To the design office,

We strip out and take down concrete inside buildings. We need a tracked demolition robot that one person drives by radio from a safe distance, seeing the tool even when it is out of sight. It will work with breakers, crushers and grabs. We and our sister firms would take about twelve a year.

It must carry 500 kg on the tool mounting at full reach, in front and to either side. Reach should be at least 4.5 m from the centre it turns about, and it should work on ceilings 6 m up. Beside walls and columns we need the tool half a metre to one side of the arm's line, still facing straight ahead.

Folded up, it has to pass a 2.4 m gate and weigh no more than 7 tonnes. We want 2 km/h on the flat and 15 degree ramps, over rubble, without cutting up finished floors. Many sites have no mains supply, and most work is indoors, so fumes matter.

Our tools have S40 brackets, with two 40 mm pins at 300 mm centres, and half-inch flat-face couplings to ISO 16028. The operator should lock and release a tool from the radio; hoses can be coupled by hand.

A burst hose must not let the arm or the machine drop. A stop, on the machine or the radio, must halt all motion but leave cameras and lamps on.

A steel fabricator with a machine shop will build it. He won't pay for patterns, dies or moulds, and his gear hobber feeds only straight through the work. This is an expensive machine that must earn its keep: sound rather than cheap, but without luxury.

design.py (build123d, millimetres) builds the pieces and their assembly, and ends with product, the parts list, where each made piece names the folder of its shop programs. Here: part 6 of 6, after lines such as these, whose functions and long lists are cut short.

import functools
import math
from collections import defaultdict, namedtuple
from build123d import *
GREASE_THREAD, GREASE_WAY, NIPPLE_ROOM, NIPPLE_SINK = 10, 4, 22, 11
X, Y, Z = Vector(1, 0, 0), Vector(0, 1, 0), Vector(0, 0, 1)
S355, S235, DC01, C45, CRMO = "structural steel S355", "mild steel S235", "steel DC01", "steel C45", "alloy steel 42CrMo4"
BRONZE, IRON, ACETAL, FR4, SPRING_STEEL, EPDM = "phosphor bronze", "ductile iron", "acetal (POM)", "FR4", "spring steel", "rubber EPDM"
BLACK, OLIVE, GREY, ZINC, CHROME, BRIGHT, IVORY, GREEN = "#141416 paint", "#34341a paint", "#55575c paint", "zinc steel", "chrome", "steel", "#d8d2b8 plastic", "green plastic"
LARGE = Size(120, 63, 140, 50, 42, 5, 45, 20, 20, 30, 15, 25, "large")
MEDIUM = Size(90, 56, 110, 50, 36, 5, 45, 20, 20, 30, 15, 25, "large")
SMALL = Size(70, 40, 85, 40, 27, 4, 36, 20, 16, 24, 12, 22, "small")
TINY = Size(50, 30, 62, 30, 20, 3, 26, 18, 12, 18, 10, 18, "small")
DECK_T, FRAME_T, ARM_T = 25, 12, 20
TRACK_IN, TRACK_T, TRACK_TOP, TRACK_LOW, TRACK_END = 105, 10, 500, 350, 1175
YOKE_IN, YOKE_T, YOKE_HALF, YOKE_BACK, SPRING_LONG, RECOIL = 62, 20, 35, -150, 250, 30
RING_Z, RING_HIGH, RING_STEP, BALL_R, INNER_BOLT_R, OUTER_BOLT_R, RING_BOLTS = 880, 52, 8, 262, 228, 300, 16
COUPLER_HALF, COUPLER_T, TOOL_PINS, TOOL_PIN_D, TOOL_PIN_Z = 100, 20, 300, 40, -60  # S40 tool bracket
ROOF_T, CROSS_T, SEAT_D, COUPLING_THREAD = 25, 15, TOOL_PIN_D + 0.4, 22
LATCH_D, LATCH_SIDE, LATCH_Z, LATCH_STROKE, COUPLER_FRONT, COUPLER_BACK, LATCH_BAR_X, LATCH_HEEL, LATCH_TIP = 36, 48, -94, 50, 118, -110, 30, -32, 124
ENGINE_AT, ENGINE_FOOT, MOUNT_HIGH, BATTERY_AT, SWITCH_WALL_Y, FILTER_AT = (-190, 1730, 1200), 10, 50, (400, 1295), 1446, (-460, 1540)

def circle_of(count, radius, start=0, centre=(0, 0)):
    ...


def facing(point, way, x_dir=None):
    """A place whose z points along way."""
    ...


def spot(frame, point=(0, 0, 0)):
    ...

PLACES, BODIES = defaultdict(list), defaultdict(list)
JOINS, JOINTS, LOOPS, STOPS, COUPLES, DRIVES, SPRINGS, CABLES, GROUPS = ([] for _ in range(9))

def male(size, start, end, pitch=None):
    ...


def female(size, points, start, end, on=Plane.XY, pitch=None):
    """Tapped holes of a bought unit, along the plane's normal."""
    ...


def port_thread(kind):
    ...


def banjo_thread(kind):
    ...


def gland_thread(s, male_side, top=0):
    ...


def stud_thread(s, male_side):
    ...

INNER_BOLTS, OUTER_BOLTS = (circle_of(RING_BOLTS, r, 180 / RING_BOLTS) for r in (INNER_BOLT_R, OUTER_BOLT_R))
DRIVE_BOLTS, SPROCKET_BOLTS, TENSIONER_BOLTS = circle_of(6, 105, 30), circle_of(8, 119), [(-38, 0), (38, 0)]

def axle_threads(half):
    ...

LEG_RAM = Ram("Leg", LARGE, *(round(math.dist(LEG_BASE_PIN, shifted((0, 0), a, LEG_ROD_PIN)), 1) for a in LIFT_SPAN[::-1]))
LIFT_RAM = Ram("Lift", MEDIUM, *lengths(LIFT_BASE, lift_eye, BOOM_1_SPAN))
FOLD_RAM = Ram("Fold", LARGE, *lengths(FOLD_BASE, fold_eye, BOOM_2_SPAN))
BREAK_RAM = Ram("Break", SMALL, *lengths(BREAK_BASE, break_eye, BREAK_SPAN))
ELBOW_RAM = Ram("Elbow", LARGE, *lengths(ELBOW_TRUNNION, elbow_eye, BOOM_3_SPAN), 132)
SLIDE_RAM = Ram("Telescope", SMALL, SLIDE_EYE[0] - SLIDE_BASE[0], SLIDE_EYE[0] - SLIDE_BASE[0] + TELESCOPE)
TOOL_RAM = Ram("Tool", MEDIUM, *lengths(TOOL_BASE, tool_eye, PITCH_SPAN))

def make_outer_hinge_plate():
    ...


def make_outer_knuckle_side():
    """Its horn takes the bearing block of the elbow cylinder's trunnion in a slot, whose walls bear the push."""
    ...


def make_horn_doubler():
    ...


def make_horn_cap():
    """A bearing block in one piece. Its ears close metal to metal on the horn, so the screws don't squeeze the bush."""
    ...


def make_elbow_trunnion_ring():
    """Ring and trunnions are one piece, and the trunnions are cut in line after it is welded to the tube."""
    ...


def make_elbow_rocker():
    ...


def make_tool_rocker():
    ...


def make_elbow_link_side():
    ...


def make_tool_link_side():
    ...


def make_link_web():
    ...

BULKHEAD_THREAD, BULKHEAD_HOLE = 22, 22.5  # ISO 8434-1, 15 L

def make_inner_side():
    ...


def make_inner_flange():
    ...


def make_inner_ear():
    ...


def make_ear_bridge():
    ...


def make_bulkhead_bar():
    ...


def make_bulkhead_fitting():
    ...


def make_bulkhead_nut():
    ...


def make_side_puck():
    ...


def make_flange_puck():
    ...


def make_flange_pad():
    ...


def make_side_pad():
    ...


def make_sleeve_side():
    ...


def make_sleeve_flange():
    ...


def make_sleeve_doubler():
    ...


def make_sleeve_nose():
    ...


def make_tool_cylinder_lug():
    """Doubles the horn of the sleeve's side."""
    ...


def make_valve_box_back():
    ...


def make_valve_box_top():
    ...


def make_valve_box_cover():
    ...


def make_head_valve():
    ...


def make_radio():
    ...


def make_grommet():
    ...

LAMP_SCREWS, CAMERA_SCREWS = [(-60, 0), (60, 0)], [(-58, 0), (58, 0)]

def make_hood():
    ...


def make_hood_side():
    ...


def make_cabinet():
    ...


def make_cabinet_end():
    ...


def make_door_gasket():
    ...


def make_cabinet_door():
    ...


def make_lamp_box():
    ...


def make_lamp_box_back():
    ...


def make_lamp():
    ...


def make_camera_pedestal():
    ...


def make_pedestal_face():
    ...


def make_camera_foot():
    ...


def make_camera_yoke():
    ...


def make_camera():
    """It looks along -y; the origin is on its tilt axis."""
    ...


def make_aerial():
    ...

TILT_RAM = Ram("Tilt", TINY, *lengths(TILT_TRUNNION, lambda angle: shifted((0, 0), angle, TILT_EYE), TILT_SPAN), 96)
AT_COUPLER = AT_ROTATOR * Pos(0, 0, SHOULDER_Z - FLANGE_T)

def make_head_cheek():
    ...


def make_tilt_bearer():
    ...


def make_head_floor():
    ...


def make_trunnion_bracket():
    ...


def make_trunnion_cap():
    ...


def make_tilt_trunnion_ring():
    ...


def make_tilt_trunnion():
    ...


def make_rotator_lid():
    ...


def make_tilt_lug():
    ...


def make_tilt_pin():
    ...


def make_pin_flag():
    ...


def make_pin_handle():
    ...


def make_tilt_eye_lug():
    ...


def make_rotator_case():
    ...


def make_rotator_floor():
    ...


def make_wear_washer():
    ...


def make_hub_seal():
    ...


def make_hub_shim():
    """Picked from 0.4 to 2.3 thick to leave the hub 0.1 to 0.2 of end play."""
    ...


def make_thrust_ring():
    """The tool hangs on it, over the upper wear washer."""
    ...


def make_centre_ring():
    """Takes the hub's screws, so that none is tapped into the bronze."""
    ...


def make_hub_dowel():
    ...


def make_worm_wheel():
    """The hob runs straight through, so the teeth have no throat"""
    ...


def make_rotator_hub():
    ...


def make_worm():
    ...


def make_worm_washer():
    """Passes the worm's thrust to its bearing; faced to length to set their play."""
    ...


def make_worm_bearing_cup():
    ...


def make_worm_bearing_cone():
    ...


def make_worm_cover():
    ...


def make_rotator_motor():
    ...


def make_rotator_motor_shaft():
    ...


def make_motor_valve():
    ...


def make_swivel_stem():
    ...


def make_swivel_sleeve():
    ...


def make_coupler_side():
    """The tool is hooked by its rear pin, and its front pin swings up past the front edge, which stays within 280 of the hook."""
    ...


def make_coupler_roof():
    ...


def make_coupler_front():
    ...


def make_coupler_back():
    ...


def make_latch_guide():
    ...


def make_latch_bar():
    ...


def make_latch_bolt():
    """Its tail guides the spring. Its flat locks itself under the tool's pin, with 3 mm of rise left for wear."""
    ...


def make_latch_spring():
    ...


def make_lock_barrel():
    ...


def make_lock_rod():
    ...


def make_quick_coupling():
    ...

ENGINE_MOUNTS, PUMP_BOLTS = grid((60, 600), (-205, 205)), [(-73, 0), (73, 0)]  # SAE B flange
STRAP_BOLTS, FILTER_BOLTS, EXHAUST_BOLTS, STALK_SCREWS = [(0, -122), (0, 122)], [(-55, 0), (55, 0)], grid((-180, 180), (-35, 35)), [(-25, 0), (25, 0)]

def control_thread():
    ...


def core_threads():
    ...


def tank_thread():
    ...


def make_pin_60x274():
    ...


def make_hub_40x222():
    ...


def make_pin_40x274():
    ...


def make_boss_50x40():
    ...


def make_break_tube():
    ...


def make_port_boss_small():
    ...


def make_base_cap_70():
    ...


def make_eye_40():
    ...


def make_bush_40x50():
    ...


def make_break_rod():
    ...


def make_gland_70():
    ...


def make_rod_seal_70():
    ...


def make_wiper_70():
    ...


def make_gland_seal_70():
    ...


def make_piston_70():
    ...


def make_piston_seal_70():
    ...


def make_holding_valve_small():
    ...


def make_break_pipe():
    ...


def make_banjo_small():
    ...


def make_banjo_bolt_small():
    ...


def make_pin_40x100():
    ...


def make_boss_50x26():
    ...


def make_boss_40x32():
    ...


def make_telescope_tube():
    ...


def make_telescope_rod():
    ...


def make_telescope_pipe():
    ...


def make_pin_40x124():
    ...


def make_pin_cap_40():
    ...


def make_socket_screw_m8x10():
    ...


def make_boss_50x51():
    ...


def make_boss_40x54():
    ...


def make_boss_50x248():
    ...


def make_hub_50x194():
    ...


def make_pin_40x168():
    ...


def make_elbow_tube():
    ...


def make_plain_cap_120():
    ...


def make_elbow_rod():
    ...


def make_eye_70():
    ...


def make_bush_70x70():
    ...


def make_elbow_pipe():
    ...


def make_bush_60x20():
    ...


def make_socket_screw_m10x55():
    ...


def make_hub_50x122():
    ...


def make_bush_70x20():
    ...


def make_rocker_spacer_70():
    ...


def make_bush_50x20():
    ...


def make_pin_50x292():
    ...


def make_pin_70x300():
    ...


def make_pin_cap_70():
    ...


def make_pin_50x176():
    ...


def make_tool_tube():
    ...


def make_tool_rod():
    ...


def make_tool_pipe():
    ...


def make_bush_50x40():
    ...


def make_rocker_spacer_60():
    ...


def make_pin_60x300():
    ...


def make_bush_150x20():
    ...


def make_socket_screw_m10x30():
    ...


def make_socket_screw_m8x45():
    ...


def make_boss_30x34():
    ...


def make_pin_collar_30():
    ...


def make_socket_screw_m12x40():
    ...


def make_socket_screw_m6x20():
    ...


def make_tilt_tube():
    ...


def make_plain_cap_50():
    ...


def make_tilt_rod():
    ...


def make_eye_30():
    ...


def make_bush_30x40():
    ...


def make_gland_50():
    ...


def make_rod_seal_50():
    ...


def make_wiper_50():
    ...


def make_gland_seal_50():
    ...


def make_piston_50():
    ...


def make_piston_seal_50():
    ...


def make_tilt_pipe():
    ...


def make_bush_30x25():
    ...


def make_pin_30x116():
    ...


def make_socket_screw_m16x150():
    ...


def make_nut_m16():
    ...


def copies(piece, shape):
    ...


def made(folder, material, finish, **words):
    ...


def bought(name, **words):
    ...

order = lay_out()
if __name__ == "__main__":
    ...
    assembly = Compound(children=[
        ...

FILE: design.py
        *copies("Pin 60x274", make_pin_60x274()),  # Pin 60x274
        *copies("Hub 40x222", make_hub_40x222()),  # Hub 40x222
        *copies("Pin 40x274", make_pin_40x274()),  # Pin 40x274
        *copies("Outer hinge plate", make_outer_hinge_plate()),  # Outer hinge plate
        *copies("Outer knuckle side", make_outer_knuckle_side()),  # Outer knuckle side
        *copies("Horn doubler", make_horn_doubler()),  # Horn doubler
        *copies("Boss 50x40", make_boss_50x40()),  # Boss 50x40
        *copies("Break tube", make_break_tube()),  # Break tube
        *copies("Port boss small", make_port_boss_small()),  # Port boss small
        *copies("Base cap 70", make_base_cap_70()),  # Base cap 70
        *copies("Eye 40", make_eye_40()),  # Eye 40
        *copies("Bush 40x50", make_bush_40x50()),  # Bush 40x50
        *copies("Break rod", make_break_rod()),  # Break rod
        *copies("Gland 70", make_gland_70()),  # Gland 70
        *copies("Rod seal 70", make_rod_seal_70()),  # Rod seal 70
        *copies("Wiper 70", make_wiper_70()),  # Wiper 70
        *copies("Gland seal 70", make_gland_seal_70()),  # Gland seal 70
        *copies("Piston 70", make_piston_70()),  # Piston 70
        *copies("Piston seal 70", make_piston_seal_70()),  # Piston seal 70
        *copies("Holding valve small", make_holding_valve_small()),  # Holding valve small
        *copies("Break pipe", make_break_pipe()),  # Break pipe
        *copies("Banjo small", make_banjo_small()),  # Banjo small
        *copies("Banjo bolt small", make_banjo_bolt_small()),  # Banjo bolt small
        *copies("Pin 40x100", make_pin_40x100()),  # Pin 40x100
        *copies("Inner flange", make_inner_flange()),  # Inner flange
        *copies("Inner side", make_inner_side()),  # Inner side
        *copies("Inner ear", make_inner_ear()),  # Inner ear
        *copies("Ear bridge", make_ear_bridge()),  # Ear bridge
        *copies("Boss 50x26", make_boss_50x26()),  # Boss 50x26
        *copies("Boss 40x32", make_boss_40x32()),  # Boss 40x32
        *copies("Bulkhead bar", make_bulkhead_bar()),  # Bulkhead bar
        *copies("Bulkhead fitting", make_bulkhead_fitting()),  # Bulkhead fitting
        *copies("Bulkhead nut", make_bulkhead_nut()),  # Bulkhead nut
        *copies("Telescope tube", make_telescope_tube()),  # Telescope tube
        *copies("Telescope rod", make_telescope_rod()),  # Telescope rod
        *copies("Telescope pipe", make_telescope_pipe()),  # Telescope pipe
        *copies("Pin 40x124", make_pin_40x124()),  # Pin 40x124
        *copies("Pin cap 40", make_pin_cap_40()),  # Pin cap 40
        *copies("Socket screw M8x10", make_socket_screw_m8x10()),  # Socket screw M8x10
        *copies("Flange puck", make_flange_puck()),  # Flange puck
        *copies("Side puck", make_side_puck()),  # Side puck
        *copies("Sleeve flange", make_sleeve_flange()),  # Sleeve flange
        *copies("Sleeve side", make_sleeve_side()),  # Sleeve side
        *copies("Sleeve doubler", make_sleeve_doubler()),  # Sleeve doubler
        *copies("Tool cylinder lug", make_tool_cylinder_lug()),  # Tool cylinder lug
        *copies("Boss 50x51", make_boss_50x51()),  # Boss 50x51
        *copies("Boss 40x54", make_boss_40x54()),  # Boss 40x54
        *copies("Boss 50x248", make_boss_50x248()),  # Boss 50x248
        *copies("Hub 50x194", make_hub_50x194()),  # Hub 50x194
        *copies("Sleeve nose", make_sleeve_nose()),  # Sleeve nose
        *copies("Valve box back", make_valve_box_back()),  # Valve box back
        *copies("Valve box top", make_valve_box_top()),  # Valve box top
        *copies("Head valve", make_head_valve()),  # Head valve
        *copies("Valve box cover", make_valve_box_cover()),  # Valve box cover
        *copies("Flange pad", make_flange_pad()),  # Flange pad
        *copies("Side pad", make_side_pad()),  # Side pad
        *copies("Pin 40x168", make_pin_40x168()),  # Pin 40x168
        *copies("Elbow tube", make_elbow_tube()),  # Elbow tube
        *copies("Elbow trunnion ring", make_elbow_trunnion_ring()),  # Elbow trunnion ring
        *copies("Plain cap 120", make_plain_cap_120()),  # Plain cap 120
        *copies("Elbow rod", make_elbow_rod()),  # Elbow rod
        *copies("Eye 70", make_eye_70()),  # Eye 70
        *copies("Bush 70x70", make_bush_70x70()),  # Bush 70x70
        *copies("Elbow pipe", make_elbow_pipe()),  # Elbow pipe
        *copies("Horn cap", make_horn_cap()),  # Horn cap
        *copies("Bush 60x20", make_bush_60x20()),  # Bush 60x20
        *copies("Socket screw M10x55", make_socket_screw_m10x55()),  # Socket screw M10x55
        *copies("Link web", make_link_web()),  # Link web
        *copies("Elbow link side", make_elbow_link_side()),  # Elbow link side
        *copies("Hub 50x122", make_hub_50x122()),  # Hub 50x122
        *copies("Bush 70x20", make_bush_70x20()),  # Bush 70x20
        *copies("Elbow rocker", make_elbow_rocker()),  # Elbow rocker
        *copies("Rocker spacer 70", make_rocker_spacer_70()),  # Rocker spacer 70
        *copies("Bush 50x20", make_bush_50x20()),  # Bush 50x20
        *copies("Pin 50x292", make_pin_50x292()),  # Pin 50x292
        *copies("Pin 70x300", make_pin_70x300()),  # Pin 70x300
        *copies("Pin cap 70", make_pin_cap_70()),  # Pin cap 70
        *copies("Pin 50x176", make_pin_50x176()),  # Pin 50x176
        *copies("Tool tube", make_tool_tube()),  # Tool tube
        *copies("Tool rod", make_tool_rod()),  # Tool rod
        *copies("Tool pipe", make_tool_pipe()),  # Tool pipe
        *copies("Head floor", make_head_floor()),  # Head floor
        *copies("Tilt bearer", make_tilt_bearer()),  # Tilt bearer
        *copies("Head cheek", make_head_cheek()),  # Head cheek
        *copies("Trunnion bracket", make_trunnion_bracket()),  # Trunnion bracket
        *copies("Bush 50x40", make_bush_50x40()),  # Bush 50x40
        *copies("Tool link side", make_tool_link_side()),  # Tool link side
        *copies("Tool rocker", make_tool_rocker()),  # Tool rocker
        *copies("Rocker spacer 60", make_rocker_spacer_60()),  # Rocker spacer 60
        *copies("Pin 60x300", make_pin_60x300()),  # Pin 60x300
        *copies("Pin handle", make_pin_handle()),  # Pin handle
        *copies("Rotator case", make_rotator_case()),  # Rotator case
        *copies("Rotator floor", make_rotator_floor()),  # Rotator floor
        *copies("Bush 150x20", make_bush_150x20()),  # Bush 150x20
        *copies("Wear washer", make_wear_washer()),  # Wear washer
        *copies("Thrust ring", make_thrust_ring()),  # Thrust ring
        *copies("Worm", make_worm()),  # Worm
        *copies("Worm washer", make_worm_washer()),  # Worm washer
        *copies("Worm bearing cup", make_worm_bearing_cup()),  # Worm bearing cup
        *copies("Worm bearing cone", make_worm_bearing_cone()),  # Worm bearing cone
        *copies("Worm cover", make_worm_cover()),  # Worm cover
        *copies("Rotator motor", make_rotator_motor()),  # Rotator motor
        *copies("Rotator motor shaft", make_rotator_motor_shaft()),  # Rotator motor shaft
        *copies("Socket screw M10x30", make_socket_screw_m10x30()),  # Socket screw M10x30
        *copies("Motor valve", make_motor_valve()),  # Motor valve
        *copies("Socket screw M8x45", make_socket_screw_m8x45()),  # Socket screw M8x45
        *copies("Worm wheel", make_worm_wheel()),  # Worm wheel
        *copies("Centre ring", make_centre_ring()),  # Centre ring
        *copies("Hub shim", make_hub_shim()),  # Hub shim
        *copies("Hub seal", make_hub_seal()),  # Hub seal
        *copies("Rotator hub", make_rotator_hub()),  # Rotator hub
        *copies("Rotator lid", make_rotator_lid()),  # Rotator lid
        *copies("Tilt lug", make_tilt_lug()),  # Tilt lug
        *copies("Tilt eye lug", make_tilt_eye_lug()),  # Tilt eye lug
        *copies("Boss 30x34", make_boss_30x34()),  # Boss 30x34
        *copies("Pin collar 30", make_pin_collar_30()),  # Pin collar 30
        *copies("Socket screw M12x40", make_socket_screw_m12x40()),  # Socket screw M12x40
        *copies("Swivel stem", make_swivel_stem()),  # Swivel stem
        *copies("Swivel sleeve", make_swivel_sleeve()),  # Swivel sleeve
        *copies("Socket screw M6x20", make_socket_screw_m6x20()),  # Socket screw M6x20
        *copies("Tilt pin", make_tilt_pin()),  # Tilt pin
        *copies("Pin flag", make_pin_flag()),  # Pin flag
        *copies("Tilt tube", make_tilt_tube()),  # Tilt tube
        *copies("Tilt trunnion ring", make_tilt_trunnion_ring()),  # Tilt trunnion ring
        *copies("Tilt trunnion", make_tilt_trunnion()),  # Tilt trunnion
        *copies("Plain cap 50", make_plain_cap_50()),  # Plain cap 50
        *copies("Tilt rod", make_tilt_rod()),  # Tilt rod
        *copies("Eye 30", make_eye_30()),  # Eye 30
        *copies("Bush 30x40", make_bush_30x40()),  # Bush 30x40
        *copies("Gland 50", make_gland_50()),  # Gland 50
        *copies("Rod seal 50", make_rod_seal_50()),  # Rod seal 50
        *copies("Wiper 50", make_wiper_50()),  # Wiper 50
        *copies("Gland seal 50", make_gland_seal_50()),  # Gland seal 50
        *copies("Piston 50", make_piston_50()),  # Piston 50
        *copies("Piston seal 50", make_piston_seal_50()),  # Piston seal 50
        *copies("Tilt pipe", make_tilt_pipe()),  # Tilt pipe
        *copies("Trunnion cap", make_trunnion_cap()),  # Trunnion cap
        *copies("Bush 30x25", make_bush_30x25()),  # Bush 30x25
        *copies("Pin 30x116", make_pin_30x116()),  # Pin 30x116
        *copies("Coupler roof", make_coupler_roof()),  # Coupler roof

        *copies("Coupler side", make_coupler_side()),  # Coupler side
        *copies("Coupler back", make_coupler_back()),  # Coupler back
        *copies("Latch guide", make_latch_guide()),  # Latch guide
        *copies("Coupler front", make_coupler_front()),  # Coupler front
        *copies("Quick coupling", make_quick_coupling()),  # Quick coupling
        *copies("Hub dowel", make_hub_dowel()),  # Hub dowel
        *copies("Socket screw M16x150", make_socket_screw_m16x150()),  # Socket screw M16x150
        *copies("Lock barrel", make_lock_barrel()),  # Lock barrel
        *copies("Lock rod", make_lock_rod()),  # Lock rod
        *copies("Latch bar", make_latch_bar()),  # Latch bar
        *copies("Latch spring", make_latch_spring()),  # Latch spring
        *copies("Latch bolt", make_latch_bolt()),  # Latch bolt
        *copies("Cabinet", make_cabinet()),  # Cabinet
        *copies("Cabinet end", make_cabinet_end()),  # Cabinet end
        *copies("Lamp box", make_lamp_box()),  # Lamp box
        *copies("Lamp box back", make_lamp_box_back()),  # Lamp box back
        *copies("Camera pedestal", make_camera_pedestal()),  # Camera pedestal
        *copies("Pedestal face", make_pedestal_face()),  # Pedestal face
        *copies("Lamp", make_lamp()),  # Lamp
        *copies("Grommet", make_grommet()),  # Grommet
        *copies("Camera foot", make_camera_foot()),  # Camera foot
        *copies("Camera yoke", make_camera_yoke()),  # Camera yoke
        *copies("Camera", make_camera()),  # Camera
        *copies("Radio", make_radio()),  # Radio
        *copies("Door gasket", make_door_gasket()),  # Door gasket
        *copies("Cabinet door", make_cabinet_door()),  # Cabinet door
        *copies("Hood", make_hood()),  # Hood
        *copies("Hood side", make_hood_side()),  # Hood side
        *copies("Aerial", make_aerial()),  # Aerial
        *copies("Nut M16", make_nut_m16()),  # Nut M16
    ])
    product = {
        "name": "ROIN R-300T tracked remote demolition robot",
        "yearly": 12,
        "pieces": {
            "Deck": made("deck", S355, BLACK),
            "Ring seat": made("ring_seat", S355, BLACK),
            "Frame side": made("frame_side", S355, BLACK),
            "Frame web": made("frame_web", S355, BLACK),
            "Frame tie": made("frame_tie", S355, BLACK),
            "Frame floor": made("frame_floor", S355, BLACK),
            "Nose back": made("nose_back", S355, BLACK),
            "Arm plate": made("arm_plate", S355, BLACK),
            "Arm front web": made("arm_front_web", S355, BLACK),
            "Arm rear web": made("arm_rear_web", S355, BLACK),
            "Hub 60x122": made("hub_60x122", S355, BLACK),
            "Belly side": made("belly_side", S355, BLACK),
            "Belly front": made("belly_front", S355, BLACK),
            "Cross tube": made("cross_tube", S355, BLACK),
            "Track top": made("track_top", S355, BLACK),
            "Track wall": made("track_wall", S355, BLACK),
            "Track skid": made("track_skid", S355, BLACK),
            "Track side": made("track_side", S355, BLACK),
            "Yoke guide": made("yoke_guide", S355, BLACK),
            "Motor plate": made("motor_plate", S355, BLACK),
            "Track end": made("track_end", S355, BLACK),
            "Nose box": made("nose_box", S235, BLACK),
            "Nose end": made("nose_end", S235, BLACK),
            "Bush 60x60": bought("graphite-plugged bronze bush 60 x 70 x 60", finish=BRONZE, material=BRONZE, grams=490),
            "Yoke back": made("yoke_back", S355, BLACK),
            "Yoke arm": made("yoke_arm", S355, BLACK),
            "Tensioner rod": bought("track tensioner, grease cylinder", finish=GREY, material="steel", grams=3000, threads=female(16, [(0, 0)], -15, 13)),
            "Tensioner barrel": bought("track tensioner, grease cylinder", finish=GREY, material="steel", grams=4500, threads=female(12, TENSIONER_BOLTS, SPRING_LONG + 15, SPRING_LONG)),
            "Recoil spring": bought("track tensioner, grease cylinder", finish=GREY, material="spring steel", grams=6000),
            "Bolt M16x45": bought("ISO4017 M16x45"),
            "Idler axle": bought("sealed track idler 390 x 124", finish=BLACK, material="steel", grams=1800, threads=axle_threads(YOKE_IN)),
            "Idler": bought("sealed track idler 390 x 124", finish=BLACK, material="steel", grams=42000),
            "Bolt M12x30": bought("ISO4017 M12x30"),
            "Roller axle": bought("sealed track roller 130 x 210", finish=BLACK, material="steel", grams=2000, threads=axle_threads(TRACK_IN)),
            "Roller": bought("sealed track roller 130 x 210", finish=BLACK, material="steel", grams=10000),
            "Roller guard": made("roller_guard", S355, BLACK),
            "Bolt M10x20": bought("ISO4017 M10x20"),
            "Bolt M16x40": bought("ISO4017 M16x40"),
            "Bolt M16x35": bought("ISO4017 M16x35"),
            "Travel motor": bought("travel drive, two-speed piston motor with brake and 45:1 planetary reducer, 5 kN m", finish=BLACK, material="cast iron", grams=32000, threads=female(16, DRIVE_BOLTS, -85, -61)),
            "Travel hub": bought("travel drive, two-speed piston motor with brake and 45:1 planetary reducer, 5 kN m", finish=BLACK, material="cast iron", grams=34000, threads=female(12, SPROCKET_BOLTS, -12.5, -34)),
            "Sprocket": made("sprocket", C45, BLACK),
            "Bolt M12x45": bought("ISO4017 M12x45"),
            "Track belt": bought("rubber track 350 x 99 x 49, steel cored", finish="black rubber", material="rubber NR", grams=190000),
            "Chassis valve": bought("proportional valve bank, load sensing, 8 sections and dump valve, 24 V 1.1 A coils, 350 bar", finish=GREY, material="cast iron", grams=19000),
            "Name plate": made("name_plate", S235, BLACK),
            "Button screw M8x12": bought("ISO7380 M8x12"),
            "Belly cover": made("belly_cover", S235, BLACK),
            "Slew drive": bought("slew drive, piston motor with brake and 20:1 planetary reducer, 2.4 kN m", finish=GREY, material="cast iron", grams=52000, threads=female(12, circle_of(6, 108), -DECK_T, -DECK_T - 22)),
            "Slew pinion": bought("slew drive, piston motor with brake and 20:1 planetary reducer, 2.4 kN m", finish="steel", material="steel", grams=6000),
            "Union body": bought("rotary union, 4 ways, with 8-way slip ring and angle encoder", finish=GREY, material="steel", grams=22000),
            "Union rotor": bought("rotary union, 4 ways, with 8-way slip ring and angle encoder", finish="steel", material="steel", grams=12000),
            "Bolt M10x30": bought("ISO4017 M10x30"),
            "Ring inner race": bought("four-point slewing ring 696 mm, sealed, 85 teeth module 8", finish="blackened steel", material="steel", grams=36000),
            "Ring outer race": bought("four-point slewing ring 696 mm, sealed, 85 teeth module 8", finish="blackened steel", material="steel", grams=56000, threads=female(16, OUTER_BOLTS, RING_HIGH + RING_STEP, RING_STEP)),
            "Bolt M16x70": bought("ISO4017 M16x70"),
            "Root web": made("root_web", S355, BLACK),
            "Root plate": made("root_plate", S355, BLACK),
            "Root cheek": made("root_cheek", S355, BLACK),
            "Hub 50x224": made("hub_50x224", S355, BLACK),
            "Boss 50x55": made("boss_50x55", S355, BLACK),
            "Pin collar 60": made("pin_collar_60", S355, BLACK),
            "Bush 50x50": bought("graphite-plugged bronze bush 50 x 60 x 50", finish=BRONZE, material=BRONZE, grams=350),
            "Pin 60x174": made("pin_60x174", CRMO, BRIGHT),
            "Grease nipple": bought("grease nipple DIN 71412 A M10", finish=ZINC, material="steel", grams=8, threads=[male(GREASE_THREAD, (0, 0, 0), (0, 0, -6))]),
            "Bolt M10x90": bought("ISO4017 M10x90"),
            "Lock nut M10": bought("ISO7040 M10"),
            "Index pin": made("index_pin", CRMO, ZINC),
            "Linch pin": bought("linch pin DIN 11023, 6 x 42", finish=ZINC, material="steel", grams=18),
            "Thigh floor": made("thigh_floor", S355, BLACK),
            "Thigh side": made("thigh_side", S355, BLACK),
            "Thigh end": made("thigh_end", S355, BLACK),
            "Thigh rib": made("thigh_rib", S355, BLACK),
            "Thigh cover": made("thigh_cover", S355, BLACK),
            "Thigh root doubler": made("thigh_root_doubler", S355, BLACK),
            "Boss 50x20": made("boss_50x20", S355, BLACK),
            "Pin collar 50": made("pin_collar_50", S355, BLACK),
            "Thigh knee doubler": made("thigh_knee_doubler", S355, BLACK),
            "Boss 50x96": made("boss_50x96", S355, BLACK),
            "Leg tube": made("leg_tube", S355, OLIVE, threads=[gland_thread(LEG_RAM.size, False, LEG_RAM.tube)]),
            "Port boss large": bought("weld-on port M22x1.5", finish=OLIVE, material="steel", grams=70, threads=port_thread("large")),
            "Base cap 120": made("base_cap_120", S355, OLIVE),
            "Eye 50": made("eye_50", S355, OLIVE),
            "Bush 50x70": bought("graphite-plugged bronze bush 50 x 60 x 70", finish=BRONZE, material=BRONZE, grams=480),
            "Leg rod": made("leg_rod", S355, CHROME, threads=[stud_thread(LEG_RAM.size, True)]),
            "Gland 120": made("gland_120", IRON, OLIVE, threads=[gland_thread(LARGE, True)]),
            "Rod seal 120": bought("compact rod seal 63 x 73, NBR 90, 400 bar", finish="black rubber", material="rubber NBR", grams=6),
            "Wiper 120": bought("rod wiper 63 x 69, NBR 90", finish="black rubber", material="rubber NBR", grams=2),
            "Gland seal 120": bought("ORING 110x5", material="rubber NBR"),
            "Piston 120": made("piston_120", IRON, IRON, threads=[stud_thread(LARGE, False)]),
            "Piston seal 120": bought("compact piston seal 120 x 110, NBR 90, 400 bar", finish="black rubber", material="rubber NBR", grams=10),
            "Holding valve large": bought("double holding valve 350 bar, banjo mounted, 60 L/min", finish=ZINC, material="steel", grams=1450),
            "Leg pipe": made("leg_pipe", S235, ZINC),
            "Banjo large": bought("banjo union with cutting ring, 16 S", finish=ZINC, material="steel", grams=120),
            "Banjo bolt large": bought("banjo bolt M22x1.5 with two bonded seals", finish=ZINC, material="steel", grams=110, threads=[banjo_thread("large")]),
            "Pin 50x184": made("pin_50x184", CRMO, BRIGHT),
            "Pin cap 50": made("pin_cap_50", C45, ZINC),
            "Cap screw": bought("ISO10642 M10x25"),
            "Lock screw": bought("ISO4026 M8x20"),
            "Pin 50x266": made("pin_50x266", CRMO, BRIGHT),
            "Bolt M10x80": bought("ISO4017 M10x80"),
            "Shin flange": made("shin_flange", S355, BLACK),
            "Shin side": made("shin_side", S355, BLACK),
            "Shin back": made("shin_back", S355, BLACK),
            "Shin heel": made("shin_heel", S355, BLACK),
            "Shin rib": made("shin_rib", S355, BLACK),
            "Hub 40x130": made("hub_40x130", S355, BLACK),
            "Bush 40x40": bought("graphite-plugged bronze bush 40 x 50 x 40", finish=BRONZE, material=BRONZE, grams=230),
            "Foot pad": made("foot_pad", S355, BLACK),
            "Foot cheek": made("foot_cheek", S355, BLACK),
            "Pin collar 40": made("pin_collar_40", S355, BLACK),
            "Pin 40x162": made("pin_40x162", CRMO, BRIGHT),
            "Bolt M10x70": bought("ISO4017 M10x70"),
            "Tray": made("tray", S355, BLACK),
            "Tray bearer": made("tray_bearer", S355, BLACK),
            "Tray rail": made("tray_rail", S355, BLACK),
            "Switch wall": made("switch_wall", DC01, BLACK),
            "Weld nut": bought("flanged weld nut M6", finish=BLACK, material="steel", grams=6, threads=female(6, [(0, 0)], 0, 7)),
            "Battery stop": made("battery_stop", S235, BLACK),
            "Battery": bought("AGM starter battery 12 V 42 Ah, JIS B19, with a 300 A terminal fuse", finish="black plastic", material="PP", grams=11500),
            "Battery strap": made("battery_strap", S235, ZINC),
            "Bolt M10x16": bought("ISO4017 M10x16"),
            "Standoff": bought("STANDOFF M4x10"),
            "Valve driver": made("valve_driver", FR4, GREEN),
            "Button screw M4x8": bought("ISO7380 M4x8"),
            "Driver cover": bought("sealed enclosure cover 272 x 134 x 62, IP66, with gasket and two multi-cable glands", finish=GREY, material="aluminium", grams=850),
            "Button screw M6x16": bought("ISO7380 M6x16"),
            "Fuse box": bought("fuse and relay box, 8 ways, 24 V 60 A", finish="black plastic", material="PA6", grams=450),
            "Stop contactor": bought("safety contactor 24 V 60 A, two poles", finish="black plastic", material="PA6", grams=600),
            "Tank bottom": made("tank_bottom", DC01, BLACK),
            "Tank wrap": made("tank_wrap", DC01, BLACK),
            "Ported tank wrap": made("ported_tank_wrap", DC01, BLACK),
            "Tank lid": made("tank_lid", S235, BLACK),
            "Tank foot": made("tank_foot", S235, BLACK),
            "Suction cock": bought("weld-on suction cock DN40, with strainer and hose tail", finish=ZINC, material="steel", grams=1500),
            "Drain plug": bought("magnetic drain plug M22x1.5 with bonded seal", finish=ZINC, material="steel", grams=75, threads=[male(22, (0, 0, 0), (0, 0, -12), 1.5)]),
            "Oil sender": bought("oil level and temperature sender 24 V, M36x1.5", finish=ZINC, material="stainless steel", grams=300, threads=tank_thread()),
            "Return filter": bought("return filter 10 micron, 120 L/min, M36x1.5", finish=GREY, material="aluminium", grams=2100, threads=tank_thread()),
            "Oil heater": bought("immersion heater 24 V 300 W with thermostat and thermal fuse, M36x1.5", finish=ZINC, material="steel", grams=800, threads=tank_thread()),
            "Filler cap": bought("filler breather M36x1.5", finish="black plastic", material="PA6", grams=180, threads=tank_thread()),
            "Engine mount": bought("rubber mount 75 x 50, M12 studs", finish="black rubber", material="steel", grams=450, threads=[male(12, (0, 0, 0), (0, 0, -12)), male(12, (0, 0, MOUNT_HIGH), (0, 0, MOUNT_HIGH + 26))]),
            "Engine": bought("diesel engine 36 kW, with 24 V starter, 55 A alternator, air filter and SAE B pump drive", finish="#b01820 paint", material="cast iron", grams=265000, threads=female(12, PUMP_BOLTS, 0, -24, Plane(facing((-90, 0, 0), -X, Y)))),
            "Pump": bought("load-sensing piston pump 45 cm3, 250 bar, SAE B", finish=GREY, material="cast iron", grams=22000),
            "Nut M12": bought("ISO4032 M12"),
            "Pressure filter": bought("pressure filter 10 micron, 350 bar, 100 L/min", finish=GREY, material="cast iron", grams=7500),
            "Housing front": made("housing_front", DC01, BLACK),
            "Left housing side": made("left_housing_side", DC01, BLACK),
            "Right housing side": made("right_housing_side", DC01, BLACK),
            "Housing roof": made("housing_roof", DC01, BLACK),
            "Housing tail": made("housing_tail", DC01, BLACK),
            "Shelf": made("shelf", S355, BLACK),
            "Shelf rail": made("shelf_rail", S355, BLACK),
            "Hatch": made("hatch", DC01, BLACK),
            "Hatch hinge": bought("weld-on hinge 60 x 50", finish=BLACK, material="steel", grams=160),
            "Button screw M6x12": bought("ISO7380 M6x12"),
            "Control panel": made("control_panel", DC01, BLACK),
            "Control plate": made("control_plate", DC01, BLACK),
            "Stop button": bought("emergency stop button 22 mm, two break contacts, 24 V 6 A", finish="#d0202a plastic", material="PA6", grams=70, threads=control_thread()),
            "Pilot lamp": bought("LED pilot lamp 22 mm, 24 V", finish="#22b08a plastic", material="PA6", grams=25, threads=control_thread()),
            "Key switch": bought("key switch 22 mm, off, on, start, 24 V 10 A", finish=CHROME, material="zinc", grams=80, threads=control_thread()),
            "Selector switch": bought("selector switch 22 mm, 24 V 6 A", finish=CHROME, material="zinc", grams=55, threads=control_thread()),
            "Panel nut": bought("panel nut M22x1.5", finish="black plastic", material="PA6", grams=4, threads=female(22, [(0, 0)], 0, 7, pitch=1.5)),
            "Camera stalk": bought("camera bracket 150 mm, M10 stud", finish="#3f55b0 paint", material="aluminium", grams=200, threads=[male(10, (0, -50, 125), (0, -50, 137))]),
            "Bullet camera": bought("bullet camera, full HD, with built-in radio video link, 24 V 6 W, IP67", finish="#a9aaa6 paint", material="aluminium", grams=650, threads=female(10, [(0, 0)], 0, 14)),
            "Roof lid": made("roof_lid", DC01, BLACK),
            "Service cover": made("service_cover", DC01, BLACK),
            "Dip pipe": bought("suction pipe with strainer M36x1.5", finish=ZINC, material="steel", grams=900, threads=tank_thread()),
            "Fuel sender": bought("fuel level sender 24 V, M36x1.5", finish=ZINC, material="stainless steel", grams=400, threads=tank_thread()),
            "Fuel filler": bought("fuel filler neck with vented cap, M36x1.5", finish="black plastic", material="PA6", grams=350, threads=tank_thread()),
            "Cooler hood": made("cooler_hood", DC01, BLACK),
            "Cooler hood front": made("cooler_hood_front", DC01, BLACK),
            "Cooler hood back": made("cooler_hood_back", DC01, BLACK),
            "Heat shield": made("heat_shield", DC01, BLACK),
            "Grille": made("grille", DC01, GREY),
            "Oil cooler": bought("oil cooler 15 kW, aluminium core", finish="#3f55b0 paint", material="aluminium", grams=17000, threads=core_threads()),
            "Fan": bought("axial fan 385 mm with guard, 24 V 200 W", finish="black plastic", material="PA6", grams=3200),
            "Button screw M8x16": bought("ISO7380 M8x16"),
            "Core spacer": made("core_spacer", S235, ZINC),
            "Button screw M8x40": bought("ISO7380 M8x40"),
            "Radiator": bought("engine radiator 35 kW, aluminium core", finish=GREY, material="aluminium", grams=19000, threads=core_threads()),
            "Exhaust filter": bought("diesel particle filter with silencer, 40 kW, 1 kPa kept free for an outlet hose", finish="blackened steel", material="stainless steel", grams=19000, threads=female(8, EXHAUST_BOLTS, 0, -14)),
            "Turret base": made("turret_base", S355, BLACK),
            "Turret spacer": made("turret_spacer", S355, BLACK),
            "Turret cheek": made("turret_cheek", S355, BLACK),
            "Turret web": made("turret_web", S355, BLACK),
            "Turret back": made("turret_back", S355, BLACK),
            "Boss 60x34": made("boss_60x34", S355, BLACK),
            "Lift lug": made("lift_lug", S355, BLACK),
            "Socket screw M16x110": bought("ISO4762 M16x110"),
            "Turret valve": bought("proportional valve bank, load sensing, 7 sections, 24 V 1.1 A coils, 350 bar", finish=GREY, material="cast iron", grams=16000),
            "Boom 1 front": made("boom_1_front", S355, BLACK),
            "Fold lug": made("fold_lug", S355, BLACK),
            "Boom 1 side": made("boom_1_side", S355, BLACK),
            "Boom 1 back": made("boom_1_back", S355, BLACK),
            "Hub 60x174": made("hub_60x174", S355, BLACK),
            "Boss 60x306": made("boss_60x306", S355, BLACK),
            "Inclinometer": bought("inclinometer, CAN, 24 V, IP67", finish="dark grey plastic", material="aluminium", grams=150),
            "Pin 60x244": made("pin_60x244", CRMO, BRIGHT),
            "Lift tube": made("lift_tube", S355, OLIVE, threads=[gland_thread(LIFT_RAM.size, False, LIFT_RAM.tube)]),
            "Base cap 90": made("base_cap_90", S355, OLIVE),
            "Lift rod": made("lift_rod", S355, CHROME, threads=[stud_thread(LIFT_RAM.size, True)]),
            "Eye 60": made("eye_60", S355, OLIVE),
            "Bush 60x70": bought("graphite-plugged bronze bush 60 x 70 x 70", finish=BRONZE, material=BRONZE, grams=570),
            "Gland 90": made("gland_90", IRON, OLIVE, threads=[gland_thread(MEDIUM, True)]),
            "Rod seal 90": bought("compact rod seal 56 x 66, NBR 90, 400 bar", finish="black rubber", material="rubber NBR", grams=5),
            "Wiper 90": bought("rod wiper 56 x 62, NBR 90", finish="black rubber", material="rubber NBR", grams=2),
            "Gland seal 90": bought("ORING 80x5", material="rubber NBR"),
            "Piston 90": made("piston_90", IRON, IRON, threads=[stud_thread(MEDIUM, False)]),
            "Piston seal 90": bought("compact piston seal 90 x 80, NBR 90, 400 bar", finish="black rubber", material="rubber NBR", grams=8),
            "Lift pipe": made("lift_pipe", S235, ZINC),
            "Pin 50x124": made("pin_50x124", CRMO, BRIGHT),
            "Pin 60x454": made("pin_60x454", CRMO, BRIGHT),
            "Pin cap 60": made("pin_cap_60", C45, ZINC),
            "Knuckle web": made("knuckle_web", S355, BLACK),
            "Root top plate": made("root_top_plate", S355, BLACK),
            "Root low plate": made("root_low_plate", S355, BLACK),
            "Fold eye rib": made("fold_eye_rib", S355, BLACK),
            "Root knuckle side": made("root_knuckle_side", S355, BLACK),
            "Boss 50x87": made("boss_50x87", S355, BLACK),
            "Break base lug": made("break_base_lug", S355, BLACK),
            "Fold tube": made("fold_tube", S355, OLIVE, threads=[gland_thread(FOLD_RAM.size, False, FOLD_RAM.tube)]),
            "Fold rod": made("fold_rod", S355, CHROME, threads=[stud_thread(FOLD_RAM.size, True)]),
            "Fold pipe": made("fold_pipe", S235, ZINC),
            "Pin 50x248": made("pin_50x248", CRMO, BRIGHT),
            "Break flange": made("break_flange", S355, BLACK),
            "Break side": made("break_side", S355, BLACK),
            "Break doubler": made("break_doubler", S355, BLACK),
            "Break eye lug": made("break_eye_lug", S355, BLACK),
            "Tie bar": made("tie_bar", S355, BLACK),
            "Hub 60x222": made("hub_60x222", S355, BLACK),
            "Pin 60x274": made("pin_60x274", CRMO, BRIGHT),
            "Hub 40x222": made("hub_40x222", S355, BLACK),
            "Pin 40x274": made("pin_40x274", CRMO, BRIGHT),
            "Outer hinge plate": made("outer_hinge_plate", S355, BLACK),
            "Outer knuckle side": made("outer_knuckle_side", S355, BLACK),
            "Horn doubler": made("horn_doubler", S355, BLACK),
            "Boss 50x40": made("boss_50x40", S355, BLACK),
            "Break tube": made("break_tube", S355, OLIVE, threads=[gland_thread(BREAK_RAM.size, False, BREAK_RAM.tube)]),
            "Port boss small": bought("weld-on port M18x1.5", finish=OLIVE, material="steel", grams=50, threads=port_thread("small")),
            "Base cap 70": made("base_cap_70", S355, OLIVE),
            "Eye 40": made("eye_40", S355, OLIVE),
            "Bush 40x50": bought("graphite-plugged bronze bush 40 x 50 x 50", finish=BRONZE, material=BRONZE, grams=280),
            "Break rod": made("break_rod", S355, CHROME, threads=[stud_thread(BREAK_RAM.size, True)]),
            "Gland 70": made("gland_70", IRON, OLIVE, threads=[gland_thread(SMALL, True)]),
            "Rod seal 70": bought("compact rod seal 40 x 48, NBR 90, 400 bar", finish="black rubber", material="rubber NBR", grams=3),
            "Wiper 70": bought("rod wiper 40 x 46, NBR 90", finish="black rubber", material="rubber NBR", grams=2),
            "Gland seal 70": bought("ORING 62x4", material="rubber NBR"),
            "Piston 70": made("piston_70", IRON, IRON, threads=[stud_thread(SMALL, False)]),
            "Piston seal 70": bought("compact piston seal 70 x 62, NBR 90, 400 bar", finish="black rubber", material="rubber NBR", grams=4),
            "Holding valve small": bought("double holding valve 350 bar, banjo mounted, 40 L/min", finish=ZINC, material="steel", grams=430),
            "Break pipe": made("break_pipe", S235, ZINC),
            "Banjo small": bought("banjo union with cutting ring, 12 S", finish=ZINC, material="steel", grams=95),
            "Banjo bolt small": bought("banjo bolt M18x1.5 with two bonded seals", finish=ZINC, material="steel", grams=70, threads=[banjo_thread("small")]),
            "Pin 40x100": made("pin_40x100", CRMO, BRIGHT),
            "Inner flange": made("inner_flange", S355, GREY),
            "Inner side": made("inner_side", S355, GREY),
            "Inner ear": made("inner_ear", S355, BLACK),
            "Ear bridge": made("ear_bridge", S355, BLACK),
            "Boss 50x26": made("boss_50x26", S355, BLACK),
            "Boss 40x32": made("boss_40x32", S355, BLACK),
            "Bulkhead bar": made("bulkhead_bar", S355, BLACK),
            "Bulkhead fitting": bought("bulkhead union M22x1.5 with two hose ends", finish=ZINC, material="steel", grams=280, threads=[male(BULKHEAD_THREAD, (0, 0, 0), (0, 0, -22), 1.5)]),
            "Bulkhead nut": bought("bulkhead lock nut M22x1.5", finish=ZINC, material="steel", grams=25, threads=female(BULKHEAD_THREAD, [(0, 0)], 0, 8, pitch=1.5)),
            "Telescope tube": made("telescope_tube", S355, OLIVE, threads=[gland_thread(SLIDE_RAM.size, False, SLIDE_RAM.tube)]),
            "Telescope rod": made("telescope_rod", S355, CHROME, threads=[stud_thread(SLIDE_RAM.size, True)]),
            "Telescope pipe": made("telescope_pipe", S235, ZINC),
            "Pin 40x124": made("pin_40x124", CRMO, BRIGHT),
            "Pin cap 40": made("pin_cap_40", C45, ZINC),
            "Socket screw M8x10": bought("ISO4762 M8x10"),
            "Flange puck": made("flange_puck", ACETAL, IVORY),
            "Side puck": made("side_puck", ACETAL, IVORY),
            "Sleeve flange": made("sleeve_flange", S355, BLACK),
            "Sleeve side": made("sleeve_side", S355, BLACK),
            "Sleeve doubler": made("sleeve_doubler", S355, BLACK),
            "Tool cylinder lug": made("tool_cylinder_lug", S355, BLACK),
            "Boss 50x51": made("boss_50x51", S355, BLACK),
            "Boss 40x54": made("boss_40x54", S355, BLACK),
            "Boss 50x248": made("boss_50x248", S355, BLACK),
            "Hub 50x194": made("hub_50x194", S355, BLACK),
            "Sleeve nose": made("sleeve_nose", S355, BLACK),
            "Valve box back": made("valve_box_back", S355, BLACK),
            "Valve box top": made("valve_box_top", S355, BLACK),
            "Head valve": bought("proportional valve bank, load sensing, 3 sections, 24 V 1.1 A coils, 350 bar", finish=GREY, material="cast iron", grams=9000),
            "Valve box cover": made("valve_box_cover", S235, BLACK),
            "Flange pad": made("flange_pad", ACETAL, IVORY),
            "Side pad": made("side_pad", ACETAL, IVORY),
            "Pin 40x168": made("pin_40x168", CRMO, BRIGHT),
            "Elbow tube": made("elbow_tube", S355, OLIVE, threads=[gland_thread(ELBOW_RAM.size, False, ELBOW_RAM.tube)]),
            "Elbow trunnion ring": made("elbow_trunnion_ring", S355, OLIVE),
            "Plain cap 120": made("plain_cap_120", S355, OLIVE),
            "Elbow rod": made("elbow_rod", S355, CHROME, threads=[stud_thread(ELBOW_RAM.size, True)]),
            "Eye 70": made("eye_70", S355, OLIVE),
            "Bush 70x70": bought("graphite-plugged bronze bush 70 x 80 x 70", finish=BRONZE, material=BRONZE, grams=660),
            "Elbow pipe": made("elbow_pipe", S235, ZINC),
            "Horn cap": made("horn_cap", S355, BLACK),
            "Bush 60x20": bought("graphite-plugged bronze bush 60 x 70 x 20", finish=BRONZE, material=BRONZE, grams=160),
            "Socket screw M10x55": bought("ISO4762 M10x55"),
            "Link web": made("link_web", S355, BLACK),
            "Elbow link side": made("elbow_link_side", S355, BLACK),
            "Hub 50x122": made("hub_50x122", S355, BLACK),
            "Bush 70x20": bought("graphite-plugged bronze bush 70 x 80 x 20", finish=BRONZE, material=BRONZE, grams=190),
            "Elbow rocker": made("elbow_rocker", S355, BLACK),
            "Rocker spacer 70": made("rocker_spacer_70", S355, BLACK),
            "Bush 50x20": bought("graphite-plugged bronze bush 50 x 60 x 20", finish=BRONZE, material=BRONZE, grams=140),
            "Pin 50x292": made("pin_50x292", CRMO, BRIGHT),
            "Pin 70x300": made("pin_70x300", CRMO, BRIGHT),
            "Pin cap 70": made("pin_cap_70", C45, ZINC),
            "Pin 50x176": made("pin_50x176", CRMO, BRIGHT),
            "Tool tube": made("tool_tube", S355, OLIVE, threads=[gland_thread(TOOL_RAM.size, False, TOOL_RAM.tube)]),
            "Tool rod": made("tool_rod", S355, CHROME, threads=[stud_thread(TOOL_RAM.size, True)]),
            "Tool pipe": made("tool_pipe", S235, ZINC),
            "Head floor": made("head_floor", S355, BLACK),
            "Tilt bearer": made("tilt_bearer", S355, BLACK),
            "Head cheek": made("head_cheek", S355, BLACK),
            "Trunnion bracket": made("trunnion_bracket", S355, BLACK),
            "Bush 50x40": bought("graphite-plugged bronze bush 50 x 60 x 40", finish=BRONZE, material=BRONZE, grams=280),
            "Tool link side": made("tool_link_side", S355, BLACK),
            "Tool rocker": made("tool_rocker", S355, BLACK),
            "Rocker spacer 60": made("rocker_spacer_60", S355, BLACK),
            "Pin 60x300": made("pin_60x300", CRMO, BRIGHT),
            "Pin handle": bought("bow handle 110 mm, M10 stud", finish=BLACK, material="steel", grams=220, threads=[male(GREASE_THREAD, (0, 0, 0), (0, 0, -10))]),
            "Rotator case": made("rotator_case", S355, BLACK),
            "Rotator floor": made("rotator_floor", S355, BLACK),
            "Bush 150x20": made("bush_150x20", BRONZE, BRONZE),
            "Wear washer": made("wear_washer", BRONZE, BRONZE),
            "Thrust ring": made("thrust_ring", C45, BRIGHT),
            "Worm": made("worm", CRMO, BRIGHT),
            "Worm washer": made("worm_washer", C45, BRIGHT),
            "Worm bearing cup": bought("taper roller bearing 32208, 40 x 80 x 25", finish="steel", material="steel", grams=200),
            "Worm bearing cone": bought("taper roller bearing 32208, 40 x 80 x 25", finish="steel", material="steel", grams=330),
            "Worm cover": made("worm_cover", S355, BLACK),
            "Rotator motor": bought("hydraulic orbital motor 160 cm3, 360 N m, square flange, keyed shaft 25", finish=BLACK, material="cast iron", grams=5400, threads=female(8, [(-20, -85), (20, -85)], 0, -12, Plane(facing((0, 40, 0), Y, X)))),
            "Rotator motor shaft": bought("hydraulic orbital motor 160 cm3, 360 N m, square flange, keyed shaft 25", finish="steel", material="steel", grams=600),
            "Socket screw M10x30": bought("ISO4762 M10x30"),
            "Motor valve": bought("crossover relief valve 160 bar, flanged", finish=ZINC, material="steel", grams=1300),
            "Socket screw M8x45": bought("ISO4762 M8x45"),
            "Worm wheel": made("worm_wheel", BRONZE, BRONZE),
            "Centre ring": made("centre_ring", C45, BRIGHT),
            "Hub shim": made("hub_shim", DC01, BRIGHT),
            "Hub seal": bought("ORING 210x5", material="rubber NBR"),
            "Rotator hub": made("rotator_hub", C45, BRIGHT),
            "Rotator lid": made("rotator_lid", S355, BLACK),
            "Tilt lug": made("tilt_lug", S355, BLACK),
            "Tilt eye lug": made("tilt_eye_lug", S355, BLACK),
            "Boss 30x34": made("boss_30x34", S355, BLACK),
            "Pin collar 30": made("pin_collar_30", S355, BLACK),
            "Socket screw M12x40": bought("ISO4762 M12x40"),
            "Swivel stem": bought("hydraulic swivel, 4 ways, 60 mm", finish=ZINC, material="steel", grams=1900),
            "Swivel sleeve": bought("hydraulic swivel, 4 ways, 60 mm", finish=ZINC, material="steel", grams=1300),
            "Socket screw M6x20": bought("ISO4762 M6x20"),
            "Tilt pin": made("tilt_pin", CRMO, BRIGHT),
            "Pin flag": made("pin_flag", S355, ZINC),
            "Tilt tube": made("tilt_tube", S355, OLIVE, threads=[gland_thread(TILT_RAM.size, False, TILT_RAM.tube)]),
            "Tilt trunnion ring": made("tilt_trunnion_ring", S355, OLIVE),
            "Tilt trunnion": made("tilt_trunnion", S355, BRIGHT),
            "Plain cap 50": made("plain_cap_50", S355, OLIVE),
            "Tilt rod": made("tilt_rod", S355, CHROME, threads=[stud_thread(TILT_RAM.size, True)]),
            "Eye 30": made("eye_30", S355, OLIVE),
            "Bush 30x40": bought("graphite-plugged bronze bush 30 x 40 x 40", finish=BRONZE, material=BRONZE, grams=180),
            "Gland 50": made("gland_50", IRON, OLIVE, threads=[gland_thread(TINY, True)]),
            "Rod seal 50": bought("compact rod seal 30 x 36, NBR 90, 400 bar", finish="black rubber", material="rubber NBR", grams=2),
            "Wiper 50": bought("rod wiper 30 x 36, NBR 90", finish="black rubber", material="rubber NBR", grams=2),
            "Gland seal 50": bought("ORING 44x3", material="rubber NBR"),
            "Piston 50": made("piston_50", IRON, IRON, threads=[stud_thread(TINY, False)]),
            "Piston seal 50": bought("compact piston seal 50 x 44, NBR 90, 400 bar", finish="black rubber", material="rubber NBR", grams=2),
            "Tilt pipe": made("tilt_pipe", S235, ZINC),
            "Trunnion cap": made("trunnion_cap", S355, BLACK),
            "Bush 30x25": bought("graphite-plugged bronze bush 30 x 40 x 25", finish=BRONZE, material=BRONZE, grams=110),
            "Pin 30x116": made("pin_30x116", CRMO, BRIGHT),
            "Coupler roof": made("coupler_roof", S355, BLACK),
            "Coupler side": made("coupler_side", S355, BLACK),
            "Coupler back": made("coupler_back", S355, BLACK),
            "Latch guide": made("latch_guide", S355, BLACK),
            "Coupler front": made("coupler_front", S355, BLACK),
            "Quick coupling": bought("flat-face coupling ISO 16028 1/2, M22x1.5", finish=ZINC, material="steel", grams=260, threads=[male(COUPLING_THREAD, (0, 0, 0), (0, 0, -COUPLER_T), 1.5)]),
            "Hub dowel": bought("ISO2338 16x110"),
            "Socket screw M16x150": bought("ISO4762 M16x150"),
            "Lock barrel": bought("single-acting lock cylinder 32/20 x 50, 210 bar", finish=GREY, material="steel", grams=1000, threads=female(10, [(0, 0)], COUPLER_BACK, COUPLER_BACK + 18)),
            "Lock rod": bought("single-acting lock cylinder 32/20 x 50, 210 bar", finish=CHROME, material="steel", grams=330, threads=female(10, [(0, 0)], LATCH_BAR_X, LATCH_BAR_X - 18)),
            "Latch bar": made("latch_bar", S355, ZINC),
            "Latch spring": made("latch_spring", SPRING_STEEL, ZINC),
            "Latch bolt": made("latch_bolt", CRMO, BRIGHT),
            "Cabinet": made("cabinet", DC01, BLACK),
            "Cabinet end": made("cabinet_end", DC01, BLACK),
            "Lamp box": made("lamp_box", DC01, BLACK),
            "Lamp box back": made("lamp_box_back", DC01, BLACK),
            "Camera pedestal": made("camera_pedestal", DC01, BLACK),
            "Pedestal face": made("pedestal_face", DC01, BLACK),
            "Lamp": bought("LED work light bar 24 V 18 W, IP67", finish="#d9dcdc plastic", material="aluminium", grams=520, threads=female(6, LAMP_SCREWS, 0, 12)),
            "Grommet": bought("cable grommet 46 x 3", finish="black rubber", material="rubber EPDM", grams=12),
            "Camera foot": bought("pan and tilt servo camera, full HD, 24 V 10 W, IP66", finish="black plastic", material="aluminium", grams=900),
            "Camera yoke": bought("pan and tilt servo camera, full HD, 24 V 10 W, IP66", finish="black plastic", material="aluminium", grams=900),
            "Camera": bought("pan and tilt servo camera, full HD, 24 V 10 W, IP66", finish="#a9aaa6 paint", material="aluminium", grams=1700),
            "Radio": bought("radio receiver and video link, CAN, with two stop relays, 24 V 12 W", finish="dark grey plastic", material="aluminium", grams=1400),
            "Door gasket": made("door_gasket", EPDM, "black rubber"),
            "Cabinet door": made("cabinet_door", DC01, BLACK),
            "Hood": made("hood", DC01, BLACK),
            "Hood side": made("hood_side", DC01, BLACK),
            "Aerial": bought("whip aerial 433 MHz and 2.4 GHz, M16 stud", finish="#9a9ca2 plastic", material="PA6", grams=300, threads=[male(16, (0, 0, 0), (0, 0, -22))]),
            "Nut M16": bought("ISO4032 M16"),
        },
        "bodies": BODIES,
        "joins": JOINS,
        "joints": JOINTS,
        "loops": LOOPS,
        "stops": STOPS,
        "couples": COUPLES,
        "springs": SPRINGS,
        "drives": DRIVES,
        "tools": [{"on": "Coupler roof-1", "at": spot(AT_COUPLER, (0, 0, TOOL_PIN_Z)), "payload_kg": 500}],
        # Supply rails
        #   oil, 210 bar, 85 L/min: tank -> pump -> pressure filter -> chassis valve bank; through the rotary union to the turret and head banks
        #   load sense, 10 mm hose: head bank -> turret bank -> union -> chassis bank -> the pump's regulator
        #   drain, under 2 bar: the cases of the pump and of the travel, slew and rotator motors, and the lock cylinder -> tank
        #   24 V, 60 A: two batteries, fused at the terminal, and 55 A alternator -> fuse box and starter (red leads; the frame and the earth strap are the return)
        #   24 V standing turret rail, 10 A: fuse box -> slip ring -> turret fuse box -> radio, cameras and lamps; it stays live in a stop
        #   24 V coil rails: fuse box -> stop contactor; one pole, 10 A, to the chassis driver and the dump valve, the other, 20 A, through the slip ring
        #     to the turret and head drivers; each driver makes its own 5 V, 0.5 A
        #   slip ring, 8 ways: standing rail, coil rail, two returns, two for the stop loop, two for the CAN bus
        # Drives, two 1.1 A coils each; their brakes and holding valves close when the oil stops, and need no output
        #   tracks, four outriggers, slew, and one coil each for turret supply and high gear: chassis driver, 18 mm loom to the chassis bank
        #   lift, fold, break, elbow, telescope, tool oil, latch: turret driver, 16 mm loom to the turret bank
        #   tool pitch, tilt, rotator: head driver, 14 mm loom up the boom to the head bank
        # Inputs and other loads
        #   stop loop, fed ahead of the contactor: key -> stop button (8 mm lead) -> the radio's two relays (6 mm lead) -> the contactor's coil
        #   key, selector switches, pilot lamps, oil and fuel senders: 6 mm leads;  radio: 10 mm lead, and 8 mm bus lead to the drivers
        #   inclinometers on boom 1, boom 2 and the sleeve: CAN, 6 mm leads off the head loom
        #   two fans 8.3 A each, oil heater 12.5 A, fixed cameras 0.25 A each, live in a stop: fuse box, 8 and 6 mm leads
        #   pan and tilt cameras 0.4 A each, with their own servos and encoders, work lights 0.75 A each: 8 and 6 mm leads
        "cables": CABLES,
        "order": order,
        "spec": {"grams": 6300000, "volts": 24, "hot": {"Oil heater-1": 80}},
        "show": [
            {"move": {"boom 2": 20, "boom 3": 35, "boom break": -39, "rear left lift": 25}, "seconds": 1.5},
            {"move": {"slew": -35, "left camera pan": 30, "right camera pan": 30, "left track": 180, "right track": 180}, "seconds": 1.5},
            {"move": {"boom 1": -30, "telescope": 200, "tool pitch": -40, "tilt": -35}, "seconds": 1.5},
            {"move": {"rotation": 180, "latch": LATCH_STROKE}, "seconds": 1.5},
        ],
    }
